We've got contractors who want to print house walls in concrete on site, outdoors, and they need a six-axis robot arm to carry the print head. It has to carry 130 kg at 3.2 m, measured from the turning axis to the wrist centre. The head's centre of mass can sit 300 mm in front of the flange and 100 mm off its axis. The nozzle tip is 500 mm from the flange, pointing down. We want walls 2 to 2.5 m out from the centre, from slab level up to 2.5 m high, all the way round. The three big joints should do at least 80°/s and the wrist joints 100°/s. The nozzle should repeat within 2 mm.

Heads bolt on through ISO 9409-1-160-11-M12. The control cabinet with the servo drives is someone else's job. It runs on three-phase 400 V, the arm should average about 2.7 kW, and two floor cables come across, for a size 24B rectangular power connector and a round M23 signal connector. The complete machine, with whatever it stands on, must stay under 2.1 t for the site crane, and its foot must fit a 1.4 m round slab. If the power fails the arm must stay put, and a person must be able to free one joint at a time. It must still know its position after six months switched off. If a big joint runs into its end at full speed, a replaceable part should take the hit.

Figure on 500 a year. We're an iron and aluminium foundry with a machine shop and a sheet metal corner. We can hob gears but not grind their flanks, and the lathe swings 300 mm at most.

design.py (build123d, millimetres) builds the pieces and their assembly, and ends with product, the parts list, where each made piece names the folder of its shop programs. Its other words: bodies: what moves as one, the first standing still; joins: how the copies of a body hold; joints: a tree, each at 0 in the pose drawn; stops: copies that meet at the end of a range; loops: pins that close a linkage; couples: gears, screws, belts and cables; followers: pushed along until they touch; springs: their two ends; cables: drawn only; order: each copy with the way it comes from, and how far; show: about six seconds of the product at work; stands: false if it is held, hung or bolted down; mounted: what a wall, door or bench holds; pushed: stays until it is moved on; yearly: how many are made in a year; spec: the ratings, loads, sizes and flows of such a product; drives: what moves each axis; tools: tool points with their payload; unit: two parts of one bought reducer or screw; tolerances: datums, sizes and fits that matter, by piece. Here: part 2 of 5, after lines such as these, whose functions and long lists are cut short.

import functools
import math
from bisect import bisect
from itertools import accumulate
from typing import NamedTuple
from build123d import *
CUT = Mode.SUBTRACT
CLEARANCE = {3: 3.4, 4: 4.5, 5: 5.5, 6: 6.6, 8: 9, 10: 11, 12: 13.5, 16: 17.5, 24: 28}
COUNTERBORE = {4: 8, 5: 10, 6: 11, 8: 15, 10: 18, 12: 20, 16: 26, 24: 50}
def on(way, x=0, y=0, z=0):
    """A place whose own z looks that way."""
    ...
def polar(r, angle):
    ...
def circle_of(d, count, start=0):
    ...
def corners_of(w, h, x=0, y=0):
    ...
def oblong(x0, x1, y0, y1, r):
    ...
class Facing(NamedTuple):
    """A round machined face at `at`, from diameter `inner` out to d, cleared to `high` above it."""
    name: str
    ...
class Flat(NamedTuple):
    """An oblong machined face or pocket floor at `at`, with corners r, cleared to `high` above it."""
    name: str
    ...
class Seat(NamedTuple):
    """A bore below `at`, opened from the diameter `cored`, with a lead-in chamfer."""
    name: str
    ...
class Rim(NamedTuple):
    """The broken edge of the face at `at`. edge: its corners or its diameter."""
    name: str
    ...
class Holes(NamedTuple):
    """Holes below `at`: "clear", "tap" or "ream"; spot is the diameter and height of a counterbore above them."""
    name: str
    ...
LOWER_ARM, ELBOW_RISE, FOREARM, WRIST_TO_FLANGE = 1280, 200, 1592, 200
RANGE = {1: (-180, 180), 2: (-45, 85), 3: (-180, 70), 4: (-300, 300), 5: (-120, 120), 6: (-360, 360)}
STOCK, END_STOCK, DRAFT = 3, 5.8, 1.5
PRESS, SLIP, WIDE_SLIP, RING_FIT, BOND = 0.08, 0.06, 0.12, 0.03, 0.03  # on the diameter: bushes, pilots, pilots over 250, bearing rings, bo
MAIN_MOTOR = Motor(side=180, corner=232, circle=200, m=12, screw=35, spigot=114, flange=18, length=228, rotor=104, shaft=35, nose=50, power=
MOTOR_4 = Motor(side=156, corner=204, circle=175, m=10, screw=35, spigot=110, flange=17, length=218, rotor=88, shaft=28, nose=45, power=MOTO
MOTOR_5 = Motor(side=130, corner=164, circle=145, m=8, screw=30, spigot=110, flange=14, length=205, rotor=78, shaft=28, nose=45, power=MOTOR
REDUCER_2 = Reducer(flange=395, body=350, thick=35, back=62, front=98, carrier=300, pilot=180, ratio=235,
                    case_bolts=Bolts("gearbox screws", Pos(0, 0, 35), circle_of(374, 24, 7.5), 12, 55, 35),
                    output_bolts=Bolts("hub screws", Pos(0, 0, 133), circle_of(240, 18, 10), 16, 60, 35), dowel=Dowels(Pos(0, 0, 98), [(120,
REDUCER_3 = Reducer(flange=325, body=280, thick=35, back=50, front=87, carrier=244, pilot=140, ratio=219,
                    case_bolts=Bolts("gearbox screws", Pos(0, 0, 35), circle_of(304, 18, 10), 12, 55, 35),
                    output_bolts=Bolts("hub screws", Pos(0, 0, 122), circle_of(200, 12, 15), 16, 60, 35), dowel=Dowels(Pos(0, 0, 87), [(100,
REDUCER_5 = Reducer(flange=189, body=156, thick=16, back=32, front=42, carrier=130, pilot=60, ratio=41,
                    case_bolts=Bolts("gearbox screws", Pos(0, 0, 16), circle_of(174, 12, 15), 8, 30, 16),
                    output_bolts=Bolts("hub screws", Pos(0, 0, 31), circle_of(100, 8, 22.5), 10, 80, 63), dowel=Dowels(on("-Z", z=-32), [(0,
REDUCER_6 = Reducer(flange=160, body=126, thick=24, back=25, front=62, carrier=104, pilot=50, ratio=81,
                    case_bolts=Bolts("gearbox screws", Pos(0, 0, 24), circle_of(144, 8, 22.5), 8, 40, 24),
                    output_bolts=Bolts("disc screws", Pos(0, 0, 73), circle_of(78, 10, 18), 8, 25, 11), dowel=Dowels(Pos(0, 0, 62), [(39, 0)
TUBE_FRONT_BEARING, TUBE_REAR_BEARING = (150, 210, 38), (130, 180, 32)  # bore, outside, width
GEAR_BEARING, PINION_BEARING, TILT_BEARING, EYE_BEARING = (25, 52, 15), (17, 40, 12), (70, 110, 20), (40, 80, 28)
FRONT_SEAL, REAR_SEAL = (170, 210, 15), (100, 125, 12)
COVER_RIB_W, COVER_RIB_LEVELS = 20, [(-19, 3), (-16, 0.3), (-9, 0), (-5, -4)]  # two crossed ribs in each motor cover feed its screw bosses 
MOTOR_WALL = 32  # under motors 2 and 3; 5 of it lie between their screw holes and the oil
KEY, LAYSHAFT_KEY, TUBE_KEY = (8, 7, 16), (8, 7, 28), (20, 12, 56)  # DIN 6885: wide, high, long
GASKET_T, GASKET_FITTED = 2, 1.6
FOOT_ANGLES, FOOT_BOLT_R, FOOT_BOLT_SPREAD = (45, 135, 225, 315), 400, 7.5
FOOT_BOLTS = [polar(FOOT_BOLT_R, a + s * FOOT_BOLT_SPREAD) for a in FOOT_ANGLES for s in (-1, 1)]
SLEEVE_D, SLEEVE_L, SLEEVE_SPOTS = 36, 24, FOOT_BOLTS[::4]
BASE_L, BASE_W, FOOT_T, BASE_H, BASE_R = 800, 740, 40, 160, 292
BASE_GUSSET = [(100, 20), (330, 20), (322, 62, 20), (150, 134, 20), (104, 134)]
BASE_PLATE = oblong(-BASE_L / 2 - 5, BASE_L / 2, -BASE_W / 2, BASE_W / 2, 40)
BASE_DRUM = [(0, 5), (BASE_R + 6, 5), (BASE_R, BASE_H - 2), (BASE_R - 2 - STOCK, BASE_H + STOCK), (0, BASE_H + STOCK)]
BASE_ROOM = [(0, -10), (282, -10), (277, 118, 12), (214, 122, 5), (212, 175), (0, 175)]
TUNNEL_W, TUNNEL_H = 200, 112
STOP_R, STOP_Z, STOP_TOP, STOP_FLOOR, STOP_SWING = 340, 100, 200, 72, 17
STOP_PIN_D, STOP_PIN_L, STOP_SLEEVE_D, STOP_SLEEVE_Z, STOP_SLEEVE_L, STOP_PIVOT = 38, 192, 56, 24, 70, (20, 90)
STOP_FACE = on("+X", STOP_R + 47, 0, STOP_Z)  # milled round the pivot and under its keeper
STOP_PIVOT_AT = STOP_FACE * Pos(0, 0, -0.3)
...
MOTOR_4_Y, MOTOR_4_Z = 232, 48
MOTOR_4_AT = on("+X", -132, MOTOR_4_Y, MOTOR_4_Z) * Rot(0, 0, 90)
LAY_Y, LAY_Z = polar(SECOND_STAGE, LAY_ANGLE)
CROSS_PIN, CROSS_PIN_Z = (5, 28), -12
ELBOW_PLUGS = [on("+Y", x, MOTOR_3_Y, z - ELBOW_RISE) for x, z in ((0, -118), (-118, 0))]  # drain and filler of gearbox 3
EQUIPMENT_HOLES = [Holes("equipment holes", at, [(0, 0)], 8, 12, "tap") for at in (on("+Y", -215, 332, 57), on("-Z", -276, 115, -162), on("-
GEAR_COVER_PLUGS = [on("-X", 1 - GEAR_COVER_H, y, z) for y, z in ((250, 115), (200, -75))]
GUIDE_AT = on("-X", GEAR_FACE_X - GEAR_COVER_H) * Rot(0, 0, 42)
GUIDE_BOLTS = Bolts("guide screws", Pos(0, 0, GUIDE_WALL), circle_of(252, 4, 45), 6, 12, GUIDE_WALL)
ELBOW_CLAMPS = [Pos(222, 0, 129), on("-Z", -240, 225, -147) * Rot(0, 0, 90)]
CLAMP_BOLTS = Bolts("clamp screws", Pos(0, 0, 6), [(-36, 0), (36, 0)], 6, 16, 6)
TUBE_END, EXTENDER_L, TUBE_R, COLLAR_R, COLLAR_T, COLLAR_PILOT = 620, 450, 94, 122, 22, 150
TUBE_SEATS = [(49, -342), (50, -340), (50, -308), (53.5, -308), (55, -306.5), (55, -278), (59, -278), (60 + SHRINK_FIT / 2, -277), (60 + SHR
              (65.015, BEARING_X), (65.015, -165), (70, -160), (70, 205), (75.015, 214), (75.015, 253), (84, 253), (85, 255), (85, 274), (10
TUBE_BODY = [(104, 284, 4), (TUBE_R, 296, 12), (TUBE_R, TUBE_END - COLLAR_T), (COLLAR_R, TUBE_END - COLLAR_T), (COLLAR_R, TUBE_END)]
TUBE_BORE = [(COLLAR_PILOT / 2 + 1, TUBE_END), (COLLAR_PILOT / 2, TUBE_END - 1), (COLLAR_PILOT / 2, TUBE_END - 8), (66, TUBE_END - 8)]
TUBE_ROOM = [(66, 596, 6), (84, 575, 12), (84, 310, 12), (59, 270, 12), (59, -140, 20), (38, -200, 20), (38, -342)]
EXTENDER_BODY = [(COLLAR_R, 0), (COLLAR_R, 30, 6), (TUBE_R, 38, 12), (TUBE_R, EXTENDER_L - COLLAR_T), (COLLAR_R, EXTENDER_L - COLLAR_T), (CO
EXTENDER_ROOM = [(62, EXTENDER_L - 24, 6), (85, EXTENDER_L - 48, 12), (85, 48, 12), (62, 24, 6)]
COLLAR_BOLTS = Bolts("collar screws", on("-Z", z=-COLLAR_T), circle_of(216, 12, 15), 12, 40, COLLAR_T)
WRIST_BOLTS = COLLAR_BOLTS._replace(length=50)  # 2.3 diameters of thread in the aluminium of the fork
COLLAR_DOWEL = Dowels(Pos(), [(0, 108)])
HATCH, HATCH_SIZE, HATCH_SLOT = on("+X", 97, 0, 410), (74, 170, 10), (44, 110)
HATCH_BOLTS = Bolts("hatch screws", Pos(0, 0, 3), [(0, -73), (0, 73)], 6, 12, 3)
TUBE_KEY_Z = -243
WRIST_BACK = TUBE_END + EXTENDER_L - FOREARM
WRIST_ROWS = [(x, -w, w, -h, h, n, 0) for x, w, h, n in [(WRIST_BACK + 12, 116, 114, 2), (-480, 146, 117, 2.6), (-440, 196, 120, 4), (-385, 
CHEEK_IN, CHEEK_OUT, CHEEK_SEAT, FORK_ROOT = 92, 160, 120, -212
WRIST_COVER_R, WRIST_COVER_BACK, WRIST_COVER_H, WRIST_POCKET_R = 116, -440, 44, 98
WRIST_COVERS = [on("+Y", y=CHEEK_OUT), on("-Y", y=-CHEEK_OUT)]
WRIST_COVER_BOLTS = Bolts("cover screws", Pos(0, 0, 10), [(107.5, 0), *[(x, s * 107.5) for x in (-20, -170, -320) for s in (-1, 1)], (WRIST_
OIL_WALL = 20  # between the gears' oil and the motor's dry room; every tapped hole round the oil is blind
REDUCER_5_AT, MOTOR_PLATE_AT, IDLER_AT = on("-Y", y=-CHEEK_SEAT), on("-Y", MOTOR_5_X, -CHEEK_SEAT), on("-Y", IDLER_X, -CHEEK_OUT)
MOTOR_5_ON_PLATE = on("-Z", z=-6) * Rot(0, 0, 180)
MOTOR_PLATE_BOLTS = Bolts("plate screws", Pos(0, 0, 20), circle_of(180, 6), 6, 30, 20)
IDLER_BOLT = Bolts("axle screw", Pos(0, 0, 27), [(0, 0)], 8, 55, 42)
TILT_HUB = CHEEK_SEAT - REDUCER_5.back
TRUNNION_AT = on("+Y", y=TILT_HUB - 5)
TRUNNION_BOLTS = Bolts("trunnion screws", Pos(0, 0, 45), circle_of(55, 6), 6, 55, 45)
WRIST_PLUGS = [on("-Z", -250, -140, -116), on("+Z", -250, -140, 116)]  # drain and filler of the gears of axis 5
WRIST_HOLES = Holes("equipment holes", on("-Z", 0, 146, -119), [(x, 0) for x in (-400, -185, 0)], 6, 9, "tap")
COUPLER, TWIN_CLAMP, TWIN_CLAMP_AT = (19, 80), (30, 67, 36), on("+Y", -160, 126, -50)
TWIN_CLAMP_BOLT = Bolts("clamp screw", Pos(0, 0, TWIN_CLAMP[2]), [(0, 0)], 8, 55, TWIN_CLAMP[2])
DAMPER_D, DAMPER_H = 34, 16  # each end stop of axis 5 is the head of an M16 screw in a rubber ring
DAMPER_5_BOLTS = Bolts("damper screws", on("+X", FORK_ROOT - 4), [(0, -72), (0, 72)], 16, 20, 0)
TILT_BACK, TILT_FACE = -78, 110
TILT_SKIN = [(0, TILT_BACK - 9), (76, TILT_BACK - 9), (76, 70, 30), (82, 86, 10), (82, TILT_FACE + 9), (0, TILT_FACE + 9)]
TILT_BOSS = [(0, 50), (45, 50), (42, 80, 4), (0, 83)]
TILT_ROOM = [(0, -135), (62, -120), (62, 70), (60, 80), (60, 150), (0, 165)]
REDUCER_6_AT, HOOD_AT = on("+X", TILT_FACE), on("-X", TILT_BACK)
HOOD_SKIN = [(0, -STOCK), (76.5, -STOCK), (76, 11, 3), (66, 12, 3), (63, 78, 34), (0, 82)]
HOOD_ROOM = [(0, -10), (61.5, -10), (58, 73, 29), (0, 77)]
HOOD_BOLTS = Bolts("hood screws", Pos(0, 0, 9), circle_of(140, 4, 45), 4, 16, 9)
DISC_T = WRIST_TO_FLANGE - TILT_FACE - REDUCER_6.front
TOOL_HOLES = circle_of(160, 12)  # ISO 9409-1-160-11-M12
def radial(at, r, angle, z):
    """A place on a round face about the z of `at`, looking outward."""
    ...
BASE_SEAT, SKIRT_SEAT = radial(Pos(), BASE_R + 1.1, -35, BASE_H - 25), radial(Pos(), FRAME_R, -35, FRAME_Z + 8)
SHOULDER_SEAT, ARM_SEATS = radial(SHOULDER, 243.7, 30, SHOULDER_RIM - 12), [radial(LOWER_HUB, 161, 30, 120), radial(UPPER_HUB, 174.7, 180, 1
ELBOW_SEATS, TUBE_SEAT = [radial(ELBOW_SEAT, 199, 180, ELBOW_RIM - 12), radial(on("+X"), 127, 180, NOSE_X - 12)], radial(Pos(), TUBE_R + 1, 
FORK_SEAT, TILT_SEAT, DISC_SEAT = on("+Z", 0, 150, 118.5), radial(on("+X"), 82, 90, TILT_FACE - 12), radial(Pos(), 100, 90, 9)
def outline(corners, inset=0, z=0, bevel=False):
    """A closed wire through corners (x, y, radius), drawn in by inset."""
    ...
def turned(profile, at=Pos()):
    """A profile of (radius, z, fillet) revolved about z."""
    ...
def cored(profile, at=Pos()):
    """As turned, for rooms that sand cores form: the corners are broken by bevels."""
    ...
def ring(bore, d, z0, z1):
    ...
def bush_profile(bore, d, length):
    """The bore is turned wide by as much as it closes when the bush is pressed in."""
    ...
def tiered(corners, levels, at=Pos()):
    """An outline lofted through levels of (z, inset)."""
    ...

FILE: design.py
def slab(corners, low, high, edge=0, at=Pos(), draft=DRAFT):
    """An outline drawn to low and high with draft from z = 0, and rounded at its free ends."""
    with BuildPart() as part:
        add(tiered(corners, [(z, abs(z) * math.tan(math.radians(draft))) for z in sorted({low, 0, high})]))
        if edge:
            fillet([e for z in (low, high) if z for e in part.edges().filter_by_position(Axis.Z, z - 0.01, z + 0.01)], edge)
    return part.part.solid().moved(at)


def between_faces(x0, x1, y0, y1, at=Pos()):
    """What a casting may fill between machined faces that cross its parting: their stock, less the draft."""
    return slab(oblong(x0 - END_STOCK, x1 + END_STOCK, y0 - END_STOCK, y1 + END_STOCK, 10), -400, 400, at=at, draft=1.05)


def blend(part, solids, r):
    """Joins solids to the part that is being built, with a fillet along the seam."""
    add(solids)
    fillet(part.edges(Select.NEW), r)


def cutters(feature):
    """The solids that a machined feature takes away."""
    if isinstance(feature, Facing):
        return [turned(ring(feature.inner, feature.d, 0, feature.high), feature.at)]
    if isinstance(feature, Flat):
        floor = Face(outline(oblong(-feature.w / 2, feature.w / 2, -feature.h / 2, feature.h / 2, feature.r)))
        return [Solid.extrude(floor, (0, 0, feature.high)).moved(feature.at)]
    if isinstance(feature, Rim):
        slope = [(-feature.size - feature.past, -feature.past), (0.5, feature.size + 0.5)]
        if isinstance(feature.edge, list):
            return [tiered(feature.edge, [(z, -feature.past - 0.5) for z, _ in slope], feature.at) - tiered(feature.edge, slope, feature.at)]
        return [turned([(feature.edge / 2 - inset, z) for z, inset in (*slope, (0.5, -feature.past))], feature.at)]
    r = feature.d / 2
    if isinstance(feature, Seat):
        mouth = [(r, -feature.lead), (r + feature.lead, 0)] if feature.lead else []
        return [turned([(0, -feature.depth), (r, -feature.depth), *mouth, (r + feature.lead, 0.5), (0, 0.5)], feature.at)]
    core = r if feature.kind == "ream" else feature.drill / 2
    tip = [(0, -feature.depth)] if feature.kind == "clear" else [(0, -feature.drilled - core / math.tan(math.radians(feature.tip / 2))), (core, -feature.drilled), (core, -feature.depth)]
    mouth = [(feature.spot[0] / 2, 0), (feature.spot[0] / 2, feature.spot[1]), (0, feature.spot[1])] if feature.spot else [(0, 0)]
    hole = turned(list(dict.fromkeys([*tip, (r, -feature.depth), (r, 0), *mouth])))
    return [hole.moved(feature.at * Pos(*p)) for p in feature.points]


def machine(features):
    """Cuts faces, seats and holes into the part that is being built."""
    add([solid for feature in features for solid in cutters(feature)], mode=CUT, clean=False)


def gear_outline(gear):
    """Involute teeth of 20 degrees, the first one on +x."""
    base, root = gear.r * math.cos(math.radians(20)), gear.r - 1.25 * gear.module
    involute = lambda r: math.degrees(math.tan(math.acos(base / r)) - math.acos(base / r))
    half = lambda r: 90 / gear.teeth - math.degrees(gear.thinned / 2 / gear.r) + involute(gear.r) - involute(max(r, base))
    foot, edges = max(base, root), []
    for k in range(gear.teeth):
        at = lambda r, side, k=k: polar(r, 360 * k / gear.teeth + side * half(r))
        for side in (-1, 1):
            edges.append(Edge.make_three_point_arc(*(at(r, side) for r in (foot, gear.r, gear.tip))))
            edges += [Edge.make_line(at(root, side), at(foot, side))] if foot > root else []
        edges.append(Edge.make_three_point_arc(at(gear.tip, -1), at(gear.tip, 0), at(gear.tip, 1)))
        edges.append(Edge.make_line(at(root, 1), at(root, -1, k + 1)))
    return Wire.combine(edges)[0]


def cut_teeth(gear):
    gaps = Face(Wire.make_circle(gear.tip + 5), [gear_outline(gear)])
    extrude(gaps.moved(Pos(0, 0, gear.z0)), gear.z1 - gear.z0, dir=(0, 0, 1), mode=CUT)


def section(x, y0, y1, z0, z1, n, mid, slope):
    """The outline across X at x: y0 to y1 wide at height mid, z0 to z1 high. n: 2 an ellipse, 6 nearly square. Both halves lean in from mid by slope, the draft."""
    y, half, edges = (y0 + y1) / 2, (y1 - y0) / 2, []
    for high in (z1 - mid, z0 - mid):
        lean = min(slope * abs(high), 0.6 * half)
        turns = [k * math.pi / 400 for k in range(401)]
        rise = [abs(math.sin(t)) ** (2 / n) if 0 < k < 400 else 0 for k, t in enumerate(turns)]
        fine = [Vector(x, y + (half - lean * r) * math.copysign(abs(math.cos(t)) ** (2 / n), math.cos(t)), mid + high * r) for t, r in zip(turns, rise)]
        run = [0, *accumulate((b - a).length for a, b in zip(fine, fine[1:]))]
        spots = [(bisect(run, s := run[-1] * k / 16) - 1, s) for k in range(1, 16)]
        points = [fine[0], *(fine[i] + (fine[i + 1] - fine[i]) * ((s - run[i]) / (run[i + 1] - run[i])) for i, s in spots), fine[-1]]
        ways = [Vector(0, -lean, way * high).normalized() * (run[-1] / 16) for way in (1, -1)]
        edges.append(Edge.make_spline(points, ways, parameters=list(range(17)), scale=False))
    return Wire(edges)


def barrel_end(row, depth):
    """Rows that close the end `row` over depth, as a barrel about y."""
    x, y0, y1, z0, z1, n, mid = row
    return [(x + depth * (1 - math.sqrt(1 - f * f)), y0, y1, mid + (z0 - mid) * f, mid + (z1 - mid) * f, n, mid) for f in (0.12, 0.2, 0.3, 0.4, 0.5, 0.6, 0.7, 0.8, 0.87, 0.93, 0.97, 0.99, 1)]


def even(rows, count):
    """Rows at even steps, on curves that pass through the given ones and never overshoot them."""
    steps = [math.hypot(b[0] - a[0], max(abs(v - u) for u, v in zip(a[1:5], b[1:5]))) for a, b in zip(rows, rows[1:])]
    rates = [[(v - u) / h for u, v in zip(a, b)] for a, b, h in zip(rows, rows[1:], steps)]
    slopes = [rates[0], *([2 * p * q / (p + q) if p * q > 0 else 0 for p, q in zip(a, b)] for a, b in zip(rates, rates[1:])), rates[-1]]
    out = []
    for i in range(count):
        s, k = i * sum(steps) / (count - 1), 0
        while k < len(steps) - 1 and s > steps[k]:
            s, k = s - steps[k], k + 1
        t, h = s / steps[k], steps[k]
        out.append([(1 + 2 * t) * (1 - t) ** 2 * a + t * (1 - t) ** 2 * h * p + t * t * (3 - 2 * t) * b + t * t * (t - 1) * h * q for a, b, p, q in zip(rows[k], rows[k + 1], slopes[k], slopes[k + 1])])
    return out


def body(rows, wall=0, count=28, place=lambda x: Pos()):
    """A smooth solid along X through rows (x, y0, y1, z0, z1, n, mid), or the room a wall inside it; place(x) carries each section to where it lies."""
    rows = even([(x, y0 + wall, y1 - wall, z0 + wall, z1 - wall, n, mid) for x, y0, y1, z0, z1, n, mid in rows], count)
    return Solid.make_loft([section(*row, math.tan(math.radians(2 * DRAFT))).moved(place(row[0])) for row in rows])


def oil_port(at, depth, sunk=6):
    return Holes("oil port", at, [(0, 0)], 16, depth, "tap", (26, sunk))


def motor_mount(motor, at, wall, cored=0):
    return [Seat("motor spigot", at, motor.spigot, 7), Seat("pinion way", at * Pos(0, 0, -7), 62, wall - 7, cored, 0), motor.bolts.moved(at).tapped()]


def stop_lug(corners, at, low, high, rim_r, rim_z):
    """A lug on the outside of a drum, which reaches past the drum's rim."""
    return slab(corners, low, high, 2, at) - turned([(0, rim_z), (rim_r, rim_z, 3), (rim_r + 2, high + 1), (0, high + 1)], at)


def blind_seat(name, at, d, depth, relief, sunk=0):
    """A bearing's seat, with its floor relieved under the inner ring."""
    return [Seat(name, at, d, depth, sunk=sunk), Seat("relief", at * Pos(0, 0, -depth), relief, 2, lead=0, sunk=sunk + depth)]


def calibration_seat(at, depth=8):
    """At a joint's zero a gauge's two pins enter this seat and its mate on the next link."""
    return Holes("calibration seat", at, [(0, 0)], 6, depth, "ream", tip=118)


def clamp_mount(at, high=8, corner=13):
    return [Flat("clamp pad", at, 106, 38, corner, high), CLAMP_BOLTS.moved(at).tapped()]


# ---- Base
BASE_CUTS = [
    Flat("mounting face", on("-Z"), BASE_L + 24, BASE_W + 10, 10), Rim("mounting face", on("-Z"), BASE_PLATE, 1),
    Seat("guide sleeve", on("-Z", *SLEEVE_SPOTS[0]), SLEEVE_D, SLEEVE_L / 2 + 1),
    Flat("guide slot", on("-Z", *SLEEVE_SPOTS[1], SLEEVE_L / 2 + 1) * Rot(0, 0, FOOT_BOLT_SPREAD - FOOT_ANGLES[0]), SLEEVE_D + 3, SLEEVE_D + 0.02, SLEEVE_D / 2 - 0.1, SLEEVE_L / 2 + 1),
    Facing("gearbox face", Pos(0, 0, BASE_H), 2 * BASE_R + 2, 400, 4),
    Seat("gearbox pilot", Pos(0, 0, BASE_H), CASE_1_PILOT, 44, 420),
    CASE_1_BOLTS.tapped(),
    Holes("foot bolts", Pos(0, 0, FOOT_T), FOOT_BOLTS, CLEARANCE[24], FOOT_T + 1, "clear", (COUNTERBORE[24], 4)),
    BASE_EYE,
    Flat("keeper seat", STOP_FACE * Pos(12, 0), 52, 35, 10, 4),
    Holes("stop pivot", STOP_PIVOT_AT * Pos(0, 0, 2), [(0, 0)], STOP_PIVOT[0], STOP_PIVOT[1] + 2, "ream", tip=118), STOP_KEEPER_BOLT.moved(STOP_KEEPER).tapped(),
    Holes("rain drain", on("+X", STOP_R + 51, 0, STOP_FLOOR + 4.5), [(0, 0)], 8, 35),
    BOX_BOLTS.tapped(), EARTH_BOLT.tapped(), BASE_CLAMP_BOLTS.moved(BASE_CLAMP).tapped(), calibration_seat(BASE_SEAT)]


def stop_pocket():
    """Its narrow foot guides the pin, and its slanted ends are where the pin's sleeve lies at each end of the swing."""
    swing = math.radians(STOP_SWING)
    half = lambda z: (z - STOP_Z) * math.tan(swing) + STOP_SLEEVE_D / 2 / math.cos(swing)
    return Solid.make_loft([outline(oblong(STOP_R - w, STOP_R + w, -half(z), half(z), 8), z=z) for z, w in ((STOP_FLOOR, 19.4), (STOP_Z + 12, 20.2), (STOP_Z + 14, 29), (STOP_TOP + 1, 31))], ruled=True)


@functools.cache
def base_skin():
    under = Pos(0, 0, -STOCK)
    with BuildPart() as gussets:
        add([slab(oblong(90, 340, y - 8, y + 8, 5), 0, 145, at=under) for y in (-352, 352)])
        add(slab(BASE_GUSSET, -365, 365, at=on("-Y"), draft=0), mode=Mode.INTERSECT)
        fillet(gussets.edges(), 2)
    with BuildPart() as skin:
        add(slab(BASE_PLATE, 0, FOOT_T + 2 + STOCK, 5, under))
        blend(skin, turned(BASE_DRUM), 14)
        blend(skin, slab(oblong(-176, 176, -364, 364, 16), 0, 141, 8, under), 8)
        add(gussets.part)
        add(slab(oblong(BOX_FRONT - END_STOCK, -200, -165, 165, 12), 0, 143, 10, under))
        add(slab(oblong(260, 380, -78, 78, 16), 0, BASE_H, 5, under))
        add(slab(oblong(STOP_R - 46, STOP_R + 52, -84, 84, 16), 0, STOP_TOP + STOCK, 5, under))
        add(stop_pocket(), mode=CUT)
    return skin.part


@functools.cache
def base_room():
    under = Pos(0, 0, -10)
    with BuildPart() as room:
        add(slab(oblong(BOX_FRONT - 40, BOX_FRONT + 30, -385, 385, 10), 0, 160, at=under))
        split(bisect_by=Plane.YZ.offset(BOX_FRONT), keep=Keep.BOTTOM)
        add(cored(BASE_ROOM))
        add(slab(oblong(-162, 162, -350, 350, 20), 0, 136, 10, under))
        add(slab(oblong(BOX_FRONT - 30, -200, -TUNNEL_W / 2, TUNNEL_W / 2, 15), 0, TUNNEL_H + 10, 10, under))
        add(slab(oblong(240, STOP_R + 34, -66, 66, 15), 0, STOP_FLOOR - 2, 10, under))
    return room.part


def make_base():
    with BuildPart() as base:
        add(base_skin())
        add(base_room(), mode=CUT)
        machine([BASE_TOOLING, *BASE_CUTS])
    return base.part


# ---- Frame
FRAME_CUTS = [
    Facing("skirt", on("-Z", z=FRAME_Z - 5), 2 * FRAME_R + 6, 108, 6),
    Seat("carrier pilot", on("-Z", z=FRAME_Z - 5), CARRIER_1_D, 5, 100),
    Seat("cable way", on("-Z", z=FRAME_Z), CABLE_WAY_D, 18, 112),
    CARRIER_1_BOLTS.tapped(), CARRIER_1_DOWEL.above(),
    Facing("shoulder rim", SHOULDER * Pos(0, 0, SHOULDER_RIM), 494, 400, 4),
    Facing("gearbox face", SHOULDER, REDUCER_2.flange + 5, 334, 4, SHOULDER_RIM),
    Seat("gearbox pilot", SHOULDER, REDUCER_2.body, 14, 338, sunk=SHOULDER_RIM),
    REDUCER_2.case_bolts.moved(SHOULDER).tapped(sunk=SHOULDER_RIM), Holes("rain drain", SHOULDER * Pos(0, 0, SHOULDER_RIM), [(0, -226)], 8, 38),
    Facing("motor 2 face", MOTOR_2_AT, 250, 44, 3.5), *motor_mount(MAIN_MOTOR, MOTOR_2_AT, MOTOR_WALL + 1, 48),
    Flat("service cover face", GASKET_SEAT, SERVICE_COVER[0] + 24, SERVICE_COVER[1] + 24, 20, 6), SERVICE_HOLES.moved(GASKET_SEAT).tapped(),
    oil_port(FRAME_PLUGS[0], 20, 20), oil_port(FRAME_PLUGS[1], 46, 18), oil_port(FRAME_PLUGS[2], 42, 18), Holes("oil way", DRAIN_2, [(0, 0)], 12, DRAIN_2_L), oil_port(DRAIN_2, 18),
    calibration_seat(SKIRT_SEAT), calibration_seat(SHOULDER_SEAT), FRAME_HOLES,
    Flat("motor 1 face", MOTOR_1_AT * Pos(-11, 0), 208, 226, 10, 10), *motor_mount(MAIN_MOTOR, MOTOR_1_AT, 32),
    Seat("pinion way", on("-Z", *PINION_1_SPOT, FRAME_Z), 40, DECK_RIB_Z - FRAME_Z + 2, lead=0),
    Seat("needle bearing", Pos(*PINION_1_SPOT, DECK_RIB_Z), NEEDLE_BEARING[1] - RING_FIT, DECK_RIB_Z - NEEDLE_BEARING_Z, 40, sunk=MOTOR_1_AT.position.Z - DECK_RIB_Z),
    Holes("oil way", on("-Z", z=FRAME_Z), [(x, -y) for x, y in OIL_WAY_1], OIL_WAY_1_D, DECK_RIB_Z - FRAME_Z),
    Flat("cradle face", CRADLE_AT * Pos(50, 0, -CRADLE_FOOT), 210, 290, 25, 12),
    # The cradle's front screws stand over the oil room and end blind; the rear ones come out in the open
    *[CRADLE_BOLTS._replace(points=[p for p in CRADLE_BOLTS.points if side * p[0] > 0]).moved(CRADLE_AT).tapped(through=through) for side, through in ((1, 0), (-1, 38))],
    CRADLE_DOWELS.moved(CRADLE_AT).below(), *clamp_mount(DECK_CLAMP, corner=6)]


@functools.cache
def frame_skin():
    side, x1 = on("-Y"), MOTOR_1_AT.position.X
    w, h = SERVICE_COVER
    with BuildPart() as skin:
        add(turned(FRAME_DISC))
        add(slab(oblong(-300, 300, FRAME_Z - 11, DECK_Z, 10), -280, 280, at=side, draft=1.05), mode=Mode.INTERSECT)
        add(slab(FRAME_UPRIGHT, -FRAME_LEFT, 80, 22, side))
        blend(skin, turned(SHOULDER_DRUM, SHOULDER), 14)
        add(turned(SHOULDER_DISH, SHOULDER), mode=CUT)
        add(slab(oblong(-w / 2 - 4, w / 2 + 4, -h / 2 - 4, h / 2 + 4, 16), 0, 33, 2, SERVICE * Pos(0, 0, -30)))
        add(slab(oblong(x1 - 102, x1 + 102, 384, 439, 14), -228, 12, 7, side))
        add(slab(FRAME_BRACKET, -30, 250, 7, side))
        add(slab(STOP_LUG, -20, 20, 4, side))
        add(slab(SHOULDER_PAD, -110, 20, 4, side))
        add([stop_lug(STOPS[2].lug(90 - STOPS[2].angle - end + s * past, s, 130), SHOULDER, -20, -STOPS[2].lug_end, 252, SHOULDER_RIM - 4) for end, past, s in zip(RANGE[2], STOPS[2].past, (1, -1))])
    return skin.part


@functools.cache
def frame_rooms():
    """The shoulder's gear room, and the deck's room with the board room."""
    w, h = SERVICE_OPENING
    with BuildPart() as shoulder:
        add(cored(SHOULDER_ROOM, SHOULDER))
        add(slab(oblong(-w / 2 - 14, w / 2 + 14, -h / 2 - 14, h / 2 + 14, 24), -138, 0, 10, SERVICE), mode=CUT)
        add(turned([(0, -12), (178, -12), (178, -45), (0, -45)], SHOULDER))
    with BuildPart() as deck:
        add(slab(BOARD_ROOM, 14 - FRAME_LEFT, 66, 12, on("-Y")))
        add([cored(SHOULDER_DRUM, SHOULDER), cored([(0, 280), (FRAME_R - 1, 280), (FRAME_R - 1, DECK_Z - 1, 12), (0, DECK_Z - 1)])], mode=CUT)
        add(slab(oblong(-w / 2, w / 2, -h / 2, h / 2, 10), -134, 0, 5, SERVICE * Pos(0, 0, 10), draft=1))
        add(slab(oblong(30, 150, 452, 590, 30), -150, 40, 24, on("-Y")))
        add(slab(BRACKET_ROOM, -16, 236, at=on("-Y"), draft=0))
        add(turned(ring(0, 400, FRAME_Z, 346)), mode=CUT)
        add(cored(DECK_ROOM))
        add([slab(oblong(-48, 48, -40, 12, 10), -19, 0, at=DECK_CLAMP), turned(ring(0, 34, -16, 30), FRAME_PLUGS[0]), turned(ring(0, 30, -100, 0), DRAIN_2)], mode=CUT)
        add(turned([(0, FRAME_Z), (37, FRAME_Z), (33, DECK_RIB_Z), (0, DECK_RIB_Z)], Pos(*PINION_1_SPOT)), mode=CUT)
        add([turned(ring(0, 30, -118, -10), FRAME_TOOLING.at * Pos(*p)) for p in FRAME_TOOLING.points], mode=CUT)
        add([turned(ring(0, 18, -19, 0), FRAME_HOLES.at * Pos(*p)) for p in FRAME_HOLES.points], mode=CUT)
    return shoulder.part, deck.part


def make_frame():
    with BuildPart() as frame:
        add(frame_skin())
        add(frame_rooms(), mode=CUT)
        machine([FRAME_TOOLING, *FRAME_CUTS])
    return frame.part


# ---- Lower arm
def hub_cuts(reducer, at, d):
    face, circle = at * on("-Z", z=reducer.front), round(2 * math.hypot(*reducer.output_bolts.points[0]))
    return [Facing("hub face", face, d, reducer.pilot - 16, 3.5), Seat("hub pilot", face, reducer.pilot, 8, reducer.pilot - 12),
            reducer.dowel.moved(at).above(), Facing("screw seats", at * reducer.output_bolts.at, circle + 25, circle - 25, 3), reducer.output_bolts.moved(at).clear()]

ARM_CUTS = [
    *hub_cuts(REDUCER_2, LOWER_HUB, 270), *hub_cuts(REDUCER_3, UPPER_HUB, 246),
    *[BUFFER_BOLTS.moved(at).tapped() for stop in STOPS.values() for at in stop.buffers()],
    Facing("ear face", on("+Y", EYE_X, EAR_INSIDE, EYE_Z), 70),
    *[cut for at in ARM_PORTS for cut in (Facing("port face", at, ARM_PORT_D + 14, 40), Seat("port", at, ARM_PORT_D, 14, ARM_PORT_D - 10))],
    *[cut for at in HUB_COVERS for cut in (Facing("cover face", at, HUB_COVER_D + 16, 286, 12), HUB_COVER_BOLTS.moved(at).tapped())],
    Facing("pin face", EYE_PIN_AT * on("-Z"), 70), Seat("pin bore", EYE_PIN_AT * on("-Z"), EYE_BEARING[0], 119),
    Flat("gate", on("-Y", 0, ARM_PARTING + 1, -176.5), 90, 24, 10, 62, 65), *ARM_DRAINS, ARM_HOLES, *[calibration_seat(at) for at in ARM_SEATS]]


def stop_rib(stop):
    return slab(oblong(-stop.rib / 2, stop.rib / 2, stop.r0, stop.r1, 8), ARM_PARTING - stop.y, 0, 2, stop.hub * on("-Y", y=ARM_PARTING))


@functools.cache
def lower_arm_skin():
    parting = on("-Y", y=ARM_PARTING)
    with BuildPart() as skin:
        add(body(ARM_ROWS, place=lambda x: ARM_AXES.location))
        add(body(BEAD_ROWS, place=lambda x: ARM_AXES.location))
        add(turned(LOWER_HUB_SKIN, LOWER_HUB))
        add(turned(UPPER_HUB_SKIN, UPPER_HUB))
        add(slab(ARM_EAR, ARM_PARTING - EAR_INSIDE + 1, 24, 12, parting))
        add(turned([(0, -6), (34, -6), (30, STOCK), (0, STOCK)], on("+Y", EYE_X, EAR_INSIDE, EYE_Z)))
        blend(skin, stop_rib(STOPS[2]), 8)
        add(turned(LOWER_HUB_RELIEF, LOWER_HUB), mode=CUT)
        add(stop_rib(STOPS[3]))
    return skin.part


@functools.cache
def lower_arm_room():
    with BuildPart() as room:
        add(body(ARM_ROWS, ARM_WALL, place=lambda x: ARM_AXES.location))
        add(tiered(ARM_EAR, [(ARM_PARTING - EAR_INSIDE + 10, 18), (ARM_PARTING - EAR_INSIDE + 16, 13), (6, 12), (12, 17)], on("-Y", y=ARM_PARTING)))
        add(turned([(0, 90), (162, 90), (166, 290), (165, 325), (186, 340), (186, 400), (0, 400)], LOWER_HUB), mode=CUT)
        add(turned([(0, 80), (175, 80), (176, 212), (186, 222), (186, 284), (0, 284)], UPPER_HUB), mode=CUT)
        add(turned(ring(0, 70, -10, 120), EYE_PIN_AT), mode=CUT)
        for z0, z1 in ((100, 220), (LOWER_ARM - 200, LOWER_ARM - 100)):
            add(slab(oblong(-60, 60, z0, z1, 16), -42, 36, 12, on("-Y", y=ARM_PARTING)))
        add(cored(LOWER_HUB_ROOM, LOWER_HUB))
        add(cored(UPPER_HUB_ROOM, UPPER_HUB))
        add([turned([(0, -30), (ARM_PORT_D / 2 - 2, -30), (ARM_PORT_D / 2 - 5, 50), (0, 50)], at) for at in ARM_PORTS])
    return room.part


def make_lower_arm():
    with BuildPart() as arm:
        add(lower_arm_skin())
        add(lower_arm_room(), mode=CUT)
        machine(ARM_TOOLING + ARM_CUTS)
    return arm.part


# ---- Elbow housing
NOSE, GEAR_FLOOR = on("+X", NOSE_X), on("-X", GEAR_FLOOR_X)
ELBOW_CUTS = [
    Flat("gear cover face", on("-X", GEAR_FACE_X, 82), 540, 410, 40, 4),
    Seat("rear bearing", GEAR_FLOOR, TUBE_REAR_BEARING[1] - RING_FIT, TUBE_REAR_BEARING[2] + BEARING_X - GEAR_FLOOR_X, 166, sunk=GEAR_FLOOR_X - GEAR_FACE_X),
    *blind_seat("layshaft bearing", on("-X", GEAR_FLOOR_X, LAY_Y, LAY_Z), GEAR_BEARING[1] - RING_FIT, GEAR_BEARING[2] + BEARING_X - GEAR_FLOOR_X, 44, GEAR_FLOOR_X - GEAR_FACE_X),
    GEAR_COVER_BOLTS.moved(GEAR_COVER_AT).tapped(), GEAR_COVER_DOWELS.moved(GEAR_COVER_AT).below(),
    Facing("nose", NOSE, 260, 192), Seat("front bearing", NOSE, TUBE_FRONT_BEARING[1] - RING_FIT, 55, 196),
    Flat("motor 4 face", MOTOR_4_AT * Pos(0, -15), 220, 196, 10, 12), *motor_mount(MOTOR_4, MOTOR_4_AT, 30)[::2], Seat("pinion way", MOTOR_4_AT * on("-Z", z=-28), 62, 22, lead=0, sunk=40),
    Facing("elbow rim", ELBOW_SEAT * Pos(0, 0, ELBOW_RIM), 400, 332, 4),
    Facing("gearbox face", ELBOW_SEAT, REDUCER_3.flange + 5, 264, 4, ELBOW_RIM),
    Seat("gearbox pilot", ELBOW_SEAT, REDUCER_3.body, 14, 270, sunk=ELBOW_RIM),
    REDUCER_3.case_bolts.moved(ELBOW_SEAT).tapped(sunk=ELBOW_RIM),
    Flat("motor 3 face", MOTOR_3_AT, 186, 186, 10, 4, 100), *motor_mount(MAIN_MOTOR, MOTOR_3_AT, MOTOR_WALL + 1, 50), *[oil_port(at, MOTOR_WALL + 4, 4) for at in ELBOW_PLUGS],
    *[calibration_seat(at) for at in ELBOW_SEATS], *EQUIPMENT_HOLES,
    *clamp_mount(ELBOW_CLAMPS[0]), *clamp_mount(ELBOW_CLAMPS[1], 14)]


def elbow_lugs():
    """Both grow out of the barrel's right side."""
    return [stop_lug(STOPS[3].lug(90 - STOPS[3].angle + end + s * past, s, 130), on("-Y", z=-ELBOW_RISE), 0, -STOPS[3].lug_end, 203, 191) for end, past, s in zip(RANGE[3], STOPS[3].past, (-1, 1))]


@functools.cache
def elbow_skin():
    side = on("-Y")
    with BuildPart() as skin:
        add(tiered(GEAR_CASE, GEAR_CASE_LEVELS, on("+X")))
        add(slab(oblong(GEAR_FACE_X - 30, -158, -250, 250, 12), -350, 200, at=side, draft=1.05), mode=Mode.INTERSECT)
        blend(skin, turned(BARREL, on("+X")), 10)
        add(between_faces(-400, NOSE_X, -400, 400, side), mode=Mode.INTERSECT)
        split(bisect_by=Plane.YZ.offset(GEAR_FACE_X - STOCK))
        add(slab(oblong(-200, -121, MOTOR_4_Z - 92, MOTOR_4_Z + 92, 18), -320, 12, 7, side))
        add(slab([(-185, -150, 25), (-100, -98, 25), (100, -98, 25), (160, -135, 25), (245, -60, 30), (200, 30, 30), (-185, 30, 25)], -30, 122, 18, side))
        add(turned(ELBOW_DRUM, ELBOW_SEAT))
        add(elbow_lugs())
        blend(skin, slab(oblong(172, 268, 90, 132, 8), -16, 16, 4, side), 6)
        blend(skin, slab(oblong(-262, -218, -158, -70, 13), -275, 0, 4, side), 6)
    return skin.part


@functools.cache
def elbow_rooms():
    """The room of the forearm tube and its gears, and that of gearbox 3."""
    with BuildPart() as tube:
        add(tiered(GEAR_CASE, GEAR_ROOM_LEVELS, on("+X")))
        add(cored([(0, -60), (68, -60), (64, -28, 8), (0, -28)], MOTOR_4_AT))
        add([cored([(0, 0), (r, 0, 3), (r + 3, 60), (0, 60)], on("+X", GEAR_FLOOR_X, y, z)) for r, y, z in ((103, 0, 0), (40, LAY_Y, LAY_Z))], mode=CUT)
        add(cored([(0, -22), (11, -22, 3), (14, 0), (0, 0)], EQUIPMENT_HOLES[0].at), mode=CUT)
        add(cored(BARREL_ROOM, on("+X")))
        add(cored([(0, -64), (151, -64, 9), (152, -30, 4), (170, -28, 4), (195, -8, 6), (196, 100), (0, 100)], ELBOW_SEAT), mode=CUT)
    with BuildPart() as gearbox:
        add(cored(ELBOW_ROOM, ELBOW_SEAT))
        add(turned([(0, -12), (143, -12), (143, -54), (0, -54)], ELBOW_SEAT))
    return tube.part, gearbox.part


def make_elbow_housing():
    with BuildPart() as housing:
        add(elbow_skin())
        add(elbow_rooms(), mode=CUT)
        machine(ELBOW_CUTS)
    return housing.part


GEAR_COVER_TOP = on("-X", -GEAR_COVER_H)
GEAR_COVER_CUTS = [
    Flat("joint face", on("+X", 0, 82), 590, 460, 40),
    *blind_seat("layshaft bearing", on("+X", 0, LAY_Y, LAY_Z), GEAR_BEARING[1] - RING_FIT, GEAR_BEARING[2] + 0.3, 44),
    *blind_seat("pinion bearing", on("+X", 0, MOTOR_4_Y, MOTOR_4_Z), PINION_BEARING[1] + RING_FIT, PINION_BEARING[2] + 1, 33), GEAR_COVER_DOWELS.above(),
    Facing("guide face", GEAR_COVER_TOP, 276, 80), Seat("shaft seal", GEAR_COVER_TOP, REAR_SEAL[1], REAR_SEAL[2], 102),
    GEAR_COVER_BOLTS.clear(sunk=25), GUIDE_BOLTS.moved(GEAR_COVER_AT.inverse() * GUIDE_AT).tapped(), *[oil_port(at, 22, 4) for at in GEAR_COVER_PLUGS]]


def gear_cover_skin():
    return slab(GEAR_CASE, -GEAR_COVER_H - STOCK - 2, 0, 18, on("+X", STOCK), draft=2)


def gear_cover_room():
    face = on("+X", STOCK)
    with BuildPart() as room:
        add(tiered(GEAR_CASE, [(-31, GEAR_RIM + 8), (-25, GEAR_RIM + 2), (1, GEAR_RIM)], face))
        add(tiered(oblong(LAY_Y - 42, MOTOR_4_Y + 36, MOTOR_4_Z - 36, LAY_Z + 42, 40), [(-40, -3), (5, 0)], face), mode=CUT)
        add(turned([(0, -70), (51, -70), (54, -20), (0, -20)], face))
    return room.part


def make_gear_cover():
    with BuildPart() as cover:
        add(gear_cover_skin())
        add(gear_cover_room(), mode=CUT)
        machine(GEAR_COVER_CUTS)
    return cover.part


# ---- Forearm
HATCH_PAD = [(x, y, HATCH_SIZE[0] / 2) for x, y in corners_of(HATCH_SIZE[0] + 4, HATCH_SIZE[1] + 4)]
TUBE_CUTS = [
    Flat("hatch face", HATCH, HATCH_SIZE[0] + 50, HATCH_SIZE[1] + 50, 25), Rim("hatch face", HATCH, HATCH_PAD),
    Flat("hatch", HATCH * Pos(0, 0, -18), *HATCH_SLOT, 10, 18), HATCH_BOLTS.moved(HATCH).tapped(through=14), calibration_seat(TUBE_SEAT),
    Flat("keyseat", on("+X", 52.5, 0, TUBE_KEY_Z), TUBE_KEY[0], TUBE_KEY[2], 8, 8)]
COLLAR_CUTS = [Holes("collar screws", Pos(), COLLAR_BOLTS.points, CLEARANCE[COLLAR_BOLTS.m], COLLAR_T + 1), COLLAR_DOWEL.below()]
TUBE_END_CUTS = [cut._replace(at=Pos(0, 0, TUBE_END)) for cut in COLLAR_CUTS]
EXTENDER_CUTS = [COLLAR_BOLTS.tapped(), COLLAR_DOWEL.above(), *[cut._replace(at=Pos(0, 0, EXTENDER_L)) for cut in COLLAR_CUTS],
                 Holes("rain drain", on("-Y", 0, -TUBE_R, EXTENDER_L - 54), [(0, 0)], 6, 14), Holes("rain drain", on("-Y", 0, -COLLAR_R, EXTENDER_L - 6), [(0, 0)], 6, 63)]
TUBE_RIMS = [Rim("collar", at, 2 * COLLAR_R, 1) for at in (Pos(0, 0, TUBE_END), on("-Z", z=TUBE_END - COLLAR_T))]
EXTENDER_RIMS = [Rim("collar", at, 2 * COLLAR_R, 1) for at in (Pos(0, 0, EXTENDER_L), on("-Z"), on("-Z", z=EXTENDER_L - COLLAR_T))]
SPIGOT = [(62, 6), (COLLAR_PILOT / 2 - 1, 6), ((COLLAR_PILOT - SLIP) / 2, 5), ((COLLAR_PILOT - SLIP) / 2, 0)]


def hatch_boss():
    w, h = HATCH_SIZE[0] / 2 + 3, HATCH_SIZE[1] / 2 + 3
    return slab(oblong(-w, w, -h, h, w - 2), 0, 18, 2, HATCH * Pos(0, 0, STOCK - 18), draft=4)


def make_forearm_tube():
    with BuildPart() as tube:
        add(turned([(0, TUBE_SEATS[0][1]), *TUBE_SEATS, *TUBE_BODY, (0, TUBE_END)]))
        add(hatch_boss())
        add(turned([(0, TUBE_END), *TUBE_BORE, *TUBE_ROOM, (0, TUBE_ROOM[-1][1])]), mode=CUT)
        machine(TUBE_RIMS + TUBE_CUTS + TUBE_END_CUTS)
    return tube.part


def make_extender():
    with BuildPart() as extender:
        add(turned([*[(r, -z) for r, z in SPIGOT], *EXTENDER_BODY, *[(r, EXTENDER_L + z) for r, z in SPIGOT[::-1]], *EXTENDER_ROOM]))
        machine(EXTENDER_RIMS + EXTENDER_CUTS)
    return extender.part


# ---- Wrist
WRIST_COLLAR, WRIST_REAR, TILT_BEARING_SEAT = on("+X", WRIST_BACK), on("-X", WRIST_BACK), on("+Y", y=CHEEK_SEAT)
CHEEK_EDGE = oblong(-560, 120.5, -117.5, 117.5, 117)
WRIST_CUTS = [
    *[cut for at in WRIST_COVERS for cut in (Flat("cover face", at * Pos(-175, 0), 630, 256, 40, 6), Rim("cover face", at, CHEEK_EDGE, 1), WRIST_COVER_BOLTS.moved(at).tapped())],
    # Gearbox 5 locates the tilt housing. The 6014 is the floating bearing: tight on the trunnion, and free to slide in this H7 seat
    Facing("bearing face", TILT_BEARING_SEAT, 130, 80), Seat("tilt bearing", TILT_BEARING_SEAT, TILT_BEARING[1], TILT_BEARING[2] + 0.5, 94, sunk=42),
    Facing("gearbox face", REDUCER_5_AT, 195, 140, 12, 42), Seat("gearbox pilot", REDUCER_5_AT, REDUCER_5.body, 30, 146, sunk=42), REDUCER_5.case_bolts.moved(REDUCER_5_AT).tapped(sunk=42),
    Facing("motor plate face", MOTOR_PLATE_AT, 194, 150, 12, 42), Seat("motor plate pilot", MOTOR_PLATE_AT, 168, 24, 158, sunk=42), MOTOR_PLATE_BOLTS.moved(MOTOR_PLATE_AT).tapped(sunk=42),
    Seat("idler axle", IDLER_AT, 20, 15, lead=0.5), IDLER_BOLT.moved(IDLER_AT).tapped(),
    Facing("collar face", WRIST_REAR, 250, 120), Rim("collar face", WRIST_REAR, 2 * COLLAR_R, 1), Seat("collar pilot", WRIST_REAR, COLLAR_PILOT, SPIGOT[0][1] + GASKET_FITTED, 126),
    WRIST_BOLTS.moved(WRIST_COLLAR).tapped(), COLLAR_DOWEL.moved(WRIST_COLLAR).above(), *[oil_port(at, 26) for at in WRIST_PLUGS], DAMPER_5_BOLTS.tapped((DAMPER_D + 2, 6)),
    TWIN_CLAMP_BOLT.moved(TWIN_CLAMP_AT).tapped((36, 5), sunk=45), calibration_seat(FORK_SEAT), WRIST_HOLES]


def racetrack(inset=0):
    r = WRIST_COVER_R - inset
    return oblong(WRIST_COVER_BACK + inset, r, -r, r, r - 1)


@functools.cache
def wrist_skin():
    with BuildPart() as skin:
        add(body([*WRIST_ROWS[:-1], *barrel_end(WRIST_ROWS[-1], -WRIST_ROWS[-1][0])[::-1]], count=44))
        add(turned([(0, -9), (COLLAR_R, -9), (COLLAR_R, 34, 6), (100, 48), (0, 48)], WRIST_COLLAR))
        add(between_faces(WRIST_BACK, 200, -CHEEK_OUT, CHEEK_OUT), mode=Mode.INTERSECT)
        add(tiered(oblong(FORK_ROOT, 300, -CHEEK_IN, CHEEK_IN, 62), [(-135, -22), (-106, -3), (0, 0), (106, -3), (135, -22)]), mode=CUT)
    return skin.part


@functools.cache
def wrist_room():
    pocket = racetrack(WRIST_COVER_R - WRIST_POCKET_R)
    with BuildPart() as room:
        add([tiered(pocket, [(-53, -2), (-47, -9), (-24, -9.5), (-17, 0), (40, -0.5)], at) for at in WRIST_COVERS])
        add(tiered(oblong(-478, FORK_ROOT - 14, -107, 107, 62), [(-136, 30), (-118, 8), (-90, 0), (90, 0.5), (118, 8), (136, 30)], on("-Y")))
        for at, r, deep in ((TILT_BEARING_SEAT, 68, 30), (REDUCER_5_AT, 96, 30), (MOTOR_PLATE_AT, 112, OIL_WALL), (IDLER_AT, 22, 62), *[(at, 16, 20) for at in WRIST_PLUGS],
                            (TWIN_CLAMP_AT, 15, 30), *[(at, 14, 35) for at in DAMPER_5_BOLTS.places()]):
            add(turned([(0, -deep), (r + 2, -deep), (r, STOCK), (0, STOCK)], at), mode=CUT)
        add(tiered(oblong(-500, FORK_ROOT - 3, -125, 125, 5), [(-OIL_WALL, 0), (STOCK, 0)], REDUCER_5_AT), mode=CUT)
        add(cored([(0, -75), (62, -60), (66, 24, 8), (92, 34, 10), (98, 80), (0, 80)], WRIST_COLLAR))
        add(turned(ring(0, 160, -30, 10), MOTOR_PLATE_AT))
        add(turned([(0, -130), (48, -130), (48, 0), (74, 0), (74, 130), (0, 130)], on("-Y")))
    return room.part


def make_wrist_fork():
    with BuildPart() as fork:
        add(wrist_skin())
        add(wrist_room(), mode=CUT)
        machine(WRIST_CUTS)
    return fork.part


WRIST_COVER_CUTS = [Flat("joint face", on("-Z", -162), 650, 310, 40), WRIST_COVER_BOLTS.clear(sunk=2)._replace(sunk=WRIST_COVER_H)]


def wrist_cover_skin():
    with BuildPart() as skin:
        add(slab(racetrack(), 0, WRIST_COVER_H + STOCK, 28, Pos(0, 0, -STOCK), draft=3))
        add(turned([(0, 40), (72, 40), (68, WRIST_COVER_H + 3, 3), (0, WRIST_COVER_H + 3)]))
        for x, y in WRIST_COVER_BOLTS.points:
            outward = math.copysign(90, y) if y else 180 * (x < 0)
            add(tiered(oblong(-6.5, 30, -8, 8, 7), [(11, 0), (50, -1.5)], Pos(x, y) * Rot(0, 0, outward)), mode=CUT)
    return skin.part


def wrist_cover_room():
    return slab(racetrack(19), 0, WRIST_COVER_H - 2, 12, Pos(0, 0, -STOCK - 1), draft=1.2)


def make_wrist_cover():
    with BuildPart() as cover:
        add(wrist_cover_skin())
        add(wrist_cover_room(), mode=CUT)
        machine(WRIST_COVER_CUTS)
    return cover.part


TILT_DRIVE, TILT_IDLE = on("-Y", y=-TILT_HUB), on("+Y", y=TILT_HUB)
TILT_CUTS = [
    Facing("gearbox face", REDUCER_6_AT, 190, 100, 12), Seat("gearbox pilot", REDUCER_6_AT, REDUCER_6.body, REDUCER_6.back + 1, 118), REDUCER_6.case_bolts.moved(REDUCER_6_AT).tapped(),
    Facing("hood face", HOOD_AT, 190, 100, 12), HOOD_BOLTS.moved(HOOD_AT).tapped(),
    Facing("drive hub", TILT_DRIVE, 160), Seat("drive pilot", TILT_DRIVE, REDUCER_5.pilot, 5), REDUCER_5.output_bolts.moved(REDUCER_5_AT).tapped(), REDUCER_5.dowel.moved(REDUCER_5_AT).above(),
    Facing("trunnion hub", TILT_IDLE, 160), Seat("trunnion pilot", TILT_IDLE, TILT_BEARING[0], 5), Seat("cable way", TRUNNION_AT, 42, 28, lead=0), TRUNNION_BOLTS.moved(TRUNNION_AT).tapped(), calibration_seat(TILT_SEAT)]


@functools.cache
def tilt_skin():
    with BuildPart() as skin:
        add(turned(TILT_SKIN, on("+X") * Rot(0, 0, 90)))
        add(between_faces(TILT_BACK, TILT_FACE, -200, 200, on("-Y")), mode=Mode.INTERSECT)
        blend(skin, turned([(0, -TILT_HUB - STOCK), (66, -TILT_HUB - STOCK, 4), (70, 0), (66, TILT_HUB + STOCK, 4), (0, TILT_HUB + STOCK)], on("-Y")), 6)
        add(turned(TILT_BOSS, on("-Z")))
    return skin.part


def make_tilt_housing():
    with BuildPart() as housing:
        add(tilt_skin())
        add(turned(TILT_ROOM, on("+X") * Rot(0, 0, 90)), mode=CUT)
        machine(TILT_CUTS)
    return housing.part


HOOD_CUTS = [Facing("joint face", on("-Z"), 190, 100), HOOD_BOLTS.clear(sunk=6)._replace(sunk=75)]


def make_motor_hood():
    with BuildPart() as hood:
        add(turned(HOOD_SKIN))
        add(turned(HOOD_ROOM), mode=CUT)
        machine(HOOD_CUTS)
    return hood.part


def motor_cover_cuts(motor):
    return [Flat("joint face", on("-Z"), motor.side + 60, motor.side + 60, 40), motor.cover_bolts.clear(sunk=8)]


def motor_cover_skin(motor):
    half = motor.side / 2 - 1
    return slab(oblong(-half, half, -half, half, 0.55 * half), 0, motor.cover + STOCK, 6, Pos(0, 0, -STOCK), draft=2)


def motor_cover_room(motor):
    half = motor.side / 2 - 7
    with BuildPart() as room:
        add(slab(oblong(-half, half, -half, half, half - 8), 0, motor.cover - 2, 5, Pos(0, 0, -STOCK - 1), draft=2))
        add([turned([(0, -5), (9, -5), (11, motor.cover), (0, motor.cover)], Pos(*p)) for p in motor.cover_bolts.points], mode=CUT)
        rib = centred(2 * motor.cover_bolts.points[0][0], COVER_RIB_W, 6)
        add([tiered(rib, COVER_RIB_LEVELS, Pos(0, 0, motor.cover) * Rot(0, 0, turn)) for turn in (0, 90)], mode=CUT)
    return room.part


def make_motor_cover(motor=MAIN_MOTOR):
    with BuildPart() as cover:
        add(motor_cover_skin(motor))
        add(motor_cover_room(motor), mode=CUT)
        machine(motor_cover_cuts(motor))
    return cover.part


def make_motor_4_cover():
    return make_motor_cover(MOTOR_4)


# ---- Balancer
CRADLE_CUTS = [
    Flat("foot", on("-Z", 45, 0, -CRADLE_FOOT), 260, 330, 40, 9), CRADLE_DOWELS.above(), CRADLE_BOLTS.clear(sunk=26),
    *[cut for at in EARS for cut in (Facing("shaft recess", at, 82, 0, 14), Seat("shaft bore", at, 50, 42), PIVOT_BOLTS.moved(at).tapped())]]


def along_cradle(s):
    """Carries the section at s, measured from the top of the left ear, onto the cradle's U."""
    leg, arc, floor = CRADLE_EAR + CRADLE_DROP - CRADLE_BEND, math.pi / 2 * CRADLE_BEND, 2 * (CRADLE_HALF - CRADLE_BEND)
    place = Plane((0, CRADLE_HALF, CRADLE_EAR), x_dir=(0, 0, -1), z_dir=(1, 0, 0)).location
    rest = s
    for length, bends in ((leg, False), (arc, True), (floor, False), (arc, True), (leg, False)):
        step = min(max(rest, 0), length)
        place *= Pos(0, -CRADLE_BEND) * Rot(0, 0, -math.degrees(step / CRADLE_BEND)) * Pos(0, CRADLE_BEND) if bends else Pos(step, 0)
        rest -= length
    return place * Pos(-s, 0)


@functools.cache
def cradle_casting():
    length = 2 * (CRADLE_EAR + CRADLE_DROP + CRADLE_HALF) + (math.pi - 4) * CRADLE_BEND
    half = [*barrel_end(CRADLE_ROWS[0], CRADLE_EAR), *CRADLE_ROWS[1:]]
    with BuildPart() as casting:
        add(body([*half, *[(length - row[0], *row[1:]) for row in half[::-1]]], count=70, place=along_cradle))
        add(slab(oblong(-80, 80, -CRADLE_FOOT - END_STOCK, -CRADLE_DROP, 10), -30, 90, 5, on("+X")))
    return casting.part


def make_cradle():
    with BuildPart() as cradle:
        add(cradle_casting())
        machine(CRADLE_CUTS)
    return cradle.part


DRUM_TRUNNIONS = [on("+Y", y=TRUNNION_FACE), on("-Y", y=-TRUNNION_FACE)]

DRUM_CUTS = [
    Facing("nose", Pos(0, 0, DRUM_NOSE), 140, 30, 12), Seat("guide ring", Pos(0, 0, DRUM_NOSE), 70, DRUM_NOSE - DRUM_WALL_Z + 1, 60), DRUM_TOOLING,
    Facing("lid face", DRUM_LID_AT, 450, 320, 16), Seat("lid pilot", DRUM_LID_AT, DRUM_BORE, 8, 320), DRUM_BOLTS.moved(DRUM_LID_AT).tapped(),
    *[cut for at in DRUM_TRUNNIONS for cut in (Facing("trunnion face", at, 110), Seat("pivot bush", at, PIVOT_BUSH[1], PIVOT_BUSH[2]))], DRUM_EYE, DRUM_DRAIN]


@functools.cache
def drum_skin():
    with BuildPart() as skin:
        add(turned(DRUM_SKIN))
        split(bisect_by=Plane(radial(DRUM_LID_AT, DRUM_FLAT, DRUM_FLAT_ANGLE, 0)), keep=Keep.BOTTOM)
        add(between_faces(-300, 300, DRUM_REAR, DRUM_NOSE, on("-Y")), mode=Mode.INTERSECT)
        blend(skin, [turned([(0, -30), (50, -30), (44, STOCK, 4), (0, STOCK)], at) for at in DRUM_TRUNNIONS], 10)
        blend(skin, slab(DRUM_LUG, -DRUM_LUG_T / 2, DRUM_LUG_T / 2, at=on("-Y")), 3)
    return skin.part


def make_balancer_drum():
    with BuildPart() as drum:
        add(drum_skin())
        add(turned(DRUM_ROOM), mode=CUT)
        machine(DRUM_CUTS)
    return drum.part


DRUM_LID_R = 212.5
DRUM_LID_CASTING = [(0, -STOCK), (26, -STOCK, 2), (32, 8, 4), (150, 8, 4), (157, -6, 2), (178, -6), (180, -STOCK), (DRUM_LID_R, -STOCK), (211, DRUM_LID_T, 6), (0, DRUM_LID_T)]
DRUM_LID_EDGE = [*[(DRUM_FLAT, side * (2 * DRUM_LID_R - math.sqrt(3) * DRUM_FLAT), 5) for side in (-1, 1)],
                 *[(x, y, DRUM_LID_R - 0.5) for x, y in circle_of(4 * DRUM_LID_R / math.sqrt(3), 6)[1:]]]  # the flat, then five arcs round the rim
DRUM_LID_CUTS = [
    DRUM_CAP_BOLTS.tapped(through=14), DRUM_BOLTS.clear(sunk=13),
    Facing("joint face and pilot", on("-Z"), 448, DRUM_BORE - 0.3, 12), Rim("joint face", Rot(0, 0, DRUM_FLAT_ANGLE) * on("-Z"), DRUM_LID_EDGE, 1),
    Facing("guide bar face", on("-Z"), 60), Holes("guide bar", on("-Z"), [(0, 0)], 16, DRUM_LID_T + 5, "tap")]


@functools.cache
def drum_lid_casting():
    with BuildPart() as casting:
        add(turned(DRUM_LID_CASTING))
        add(slab(oblong(-300, DRUM_FLAT, -300, 300, 10), -20, DRUM_LID_T + STOCK, 6, Pos(0, 0, -STOCK) * Rot(0, 0, DRUM_FLAT_ANGLE)), mode=Mode.INTERSECT)
    return casting.part


def make_balancer_lid():
    with BuildPart() as lid:
        add(drum_lid_casting())
        machine(DRUM_LID_CUTS)
    return lid.part


ROD = [(ROD_BORE / 2, 0), (26.5, 0), (28, 1.5), (28, 23), (26.5, 23), (26.5, 28), (29, 28), (ROD_D / 2 - 0.04, 30), (ROD_D / 2 - 0.04, ROD_L - 2), (29, ROD_L), (22.5, ROD_L), (22.5, ROD_L - 50), (ROD_BORE / 2, ROD_L - 50)]
ROD_EYE = [(0, -EYE_NECK - 40), (21, -EYE_NECK - 40), (22.5, -EYE_NECK - 38.5), (22.5, -EYE_NECK - 5), (21, -EYE_NECK - 5), (21, -EYE_NECK), (30, -EYE_NECK), (30, -50), (EYE_R - 1, -24, 30), (EYE_R, -2), (EYE_R, 2), (EYE_R - 1, EYE_R - 1, 50), (2, EYE_R), (0, EYE_R)]
ROD_EYE_SIDES = [on("+Y", y=EYE_W / 2), on("-Y", y=-EYE_W / 2)]
ROD_EYE_CUTS = [*[Facing("cheek", at, 124, 0, EYE_R - EYE_W / 2) for at in ROD_EYE_SIDES], Seat("shoulder", ROD_EYE_SIDES[0], 72, 8, lead=0), Seat("bearing", ROD_EYE_SIDES[1], EYE_BEARING[1] - RING_FIT, (EYE_W + EYE_BEARING[2]) / 2)]
GREASE_PORT = Holes("grease port", Pos(0, 0, PIVOT_SHAFT[-1][1]), [(0, 0)], 8, 10, "tap")
PIVOT_SHAFT_CUTS = [PIVOT_BOLTS.clear(sunk=7), GREASE_PORT, Holes("grease way", GREASE_PORT.at, [(0, 0)], 6, 76)]
MOTOR_PLATE_CUTS = [MOTOR_PLATE_BOLTS.clear(), MOTOR_5.bolts.moved(MOTOR_5_ON_PLATE).tapped()]
TRUNNION_CUTS = [TRUNNION_BOLTS.clear()]
TOOL_DISC_CUTS = [REDUCER_6.output_bolts.moved(Pos(0, 0, -REDUCER_6.front)).clear(sunk=9), Holes("tool screws", Pos(0, 0, DISC_T), TOOL_HOLES[1:], 12, DISC_T + 4, "tap"),
                  Holes("tool dowel", Pos(0, 0, DISC_T), TOOL_HOLES[:1], 12, 15, "ream"), REDUCER_6.dowel.moved(Pos(0, 0, -REDUCER_6.front)).above(), calibration_seat(DISC_SEAT)]
SHANK_CUTS = [Holes("cross pin", on("+X", 10, 0, CROSS_PIN_Z), [(0, 0)], CROSS_PIN[0], 20, "ream")]
EYE_PIN_CUTS = [Flat("hexagon", on("-Z", z=-2) * Rot(0, 0, 60 * k) * Pos(EYE_PIN_FLATS / 2 + 7, 0), 14, 44, 6, EYE_PIN_HEAD - 2) for k in range(6)]
LAYSHAFT_CUTS = [Flat("keyseat", on("+X", 10, 0, 20), LAYSHAFT_KEY[0], LAYSHAFT_KEY[2], 3, 5)]


# ---- Turned pieces and gears
def turned_piece(profile, cuts=(), gear=None, keyway=None):
    """A turned profile with its milled features, teeth and keyway (width, distance of its floor from the axis)."""
    with BuildPart() as piece:
        with BuildSketch(Plane.XZ):
            add(Face(outline(profile)))
        revolve(axis=Axis.Z)
        if cuts:
            machine(cuts)
        if keyway:
            Box(keyway[1], keyway[0], 400, align=(Align.MIN, Align.CENTER, Align.CENTER), mode=CUT)
        if gear:
            cut_teeth(gear)
    return piece.part


WHEEL_4A_KEYWAY, WHEEL_4B_KEYWAY, WHEEL_5_KEYWAY = (KEY[0], 17.3), (TUBE_KEY[0], 64.9), (KEY[0], 15.8)
CABLE_SLEEVE = [(57, 0), (65, 0), (65, 4), (61.95, 4), (61.95, 278), (61, 280), (57, 280), (55, 277), (55, 3)]
DECK_SEAL = [(61.95, 405), (63.94, 405), (63.86, 412), (61.95, 412)]


def spring_tube(spring):
    return turned_piece(ring(spring["outer"] - 2 * spring["wire"], spring["outer"], 0, spring["fitted_length"]))


def make_outer_spring():
    return spring_tube(SPRINGS["Outer"])


def make_middle_spring():
    return spring_tube(SPRINGS["Middle"])


def make_inner_spring():
    return spring_tube(SPRINGS["Inner"])


def make_piston():
    return turned_piece(PISTON, [PISTON_SET_SCREW])


def make_piston_rod():
    return turned_piece(ROD, [EYE_SET_SCREW, ROD_VENT])


def make_rod_eye():
    return turned_piece(ROD_EYE, ROD_EYE_CUTS)


def make_eye_pin():
    return turned_piece(EYE_PIN, EYE_PIN_CUTS)


EYE_SPACER = ring(40.1, 52, 0, BALANCER_Y - EYE_BEARING[2] / 2 - EAR_INSIDE)
EYE_WASHER = ring(25, 52, 0, 6)


def make_eye_spacer():
    return turned_piece(EYE_SPACER)


def make_guide_bar():
    return turned_piece(GUIDE_BAR)


def make_guide_ring():
    return turned_piece(GUIDE_RING)


def make_piston_bush():
    return turned_piece(bush_profile(*PISTON_BUSH))


def make_pivot_bush():
    return turned_piece(bush_profile(*PIVOT_BUSH))
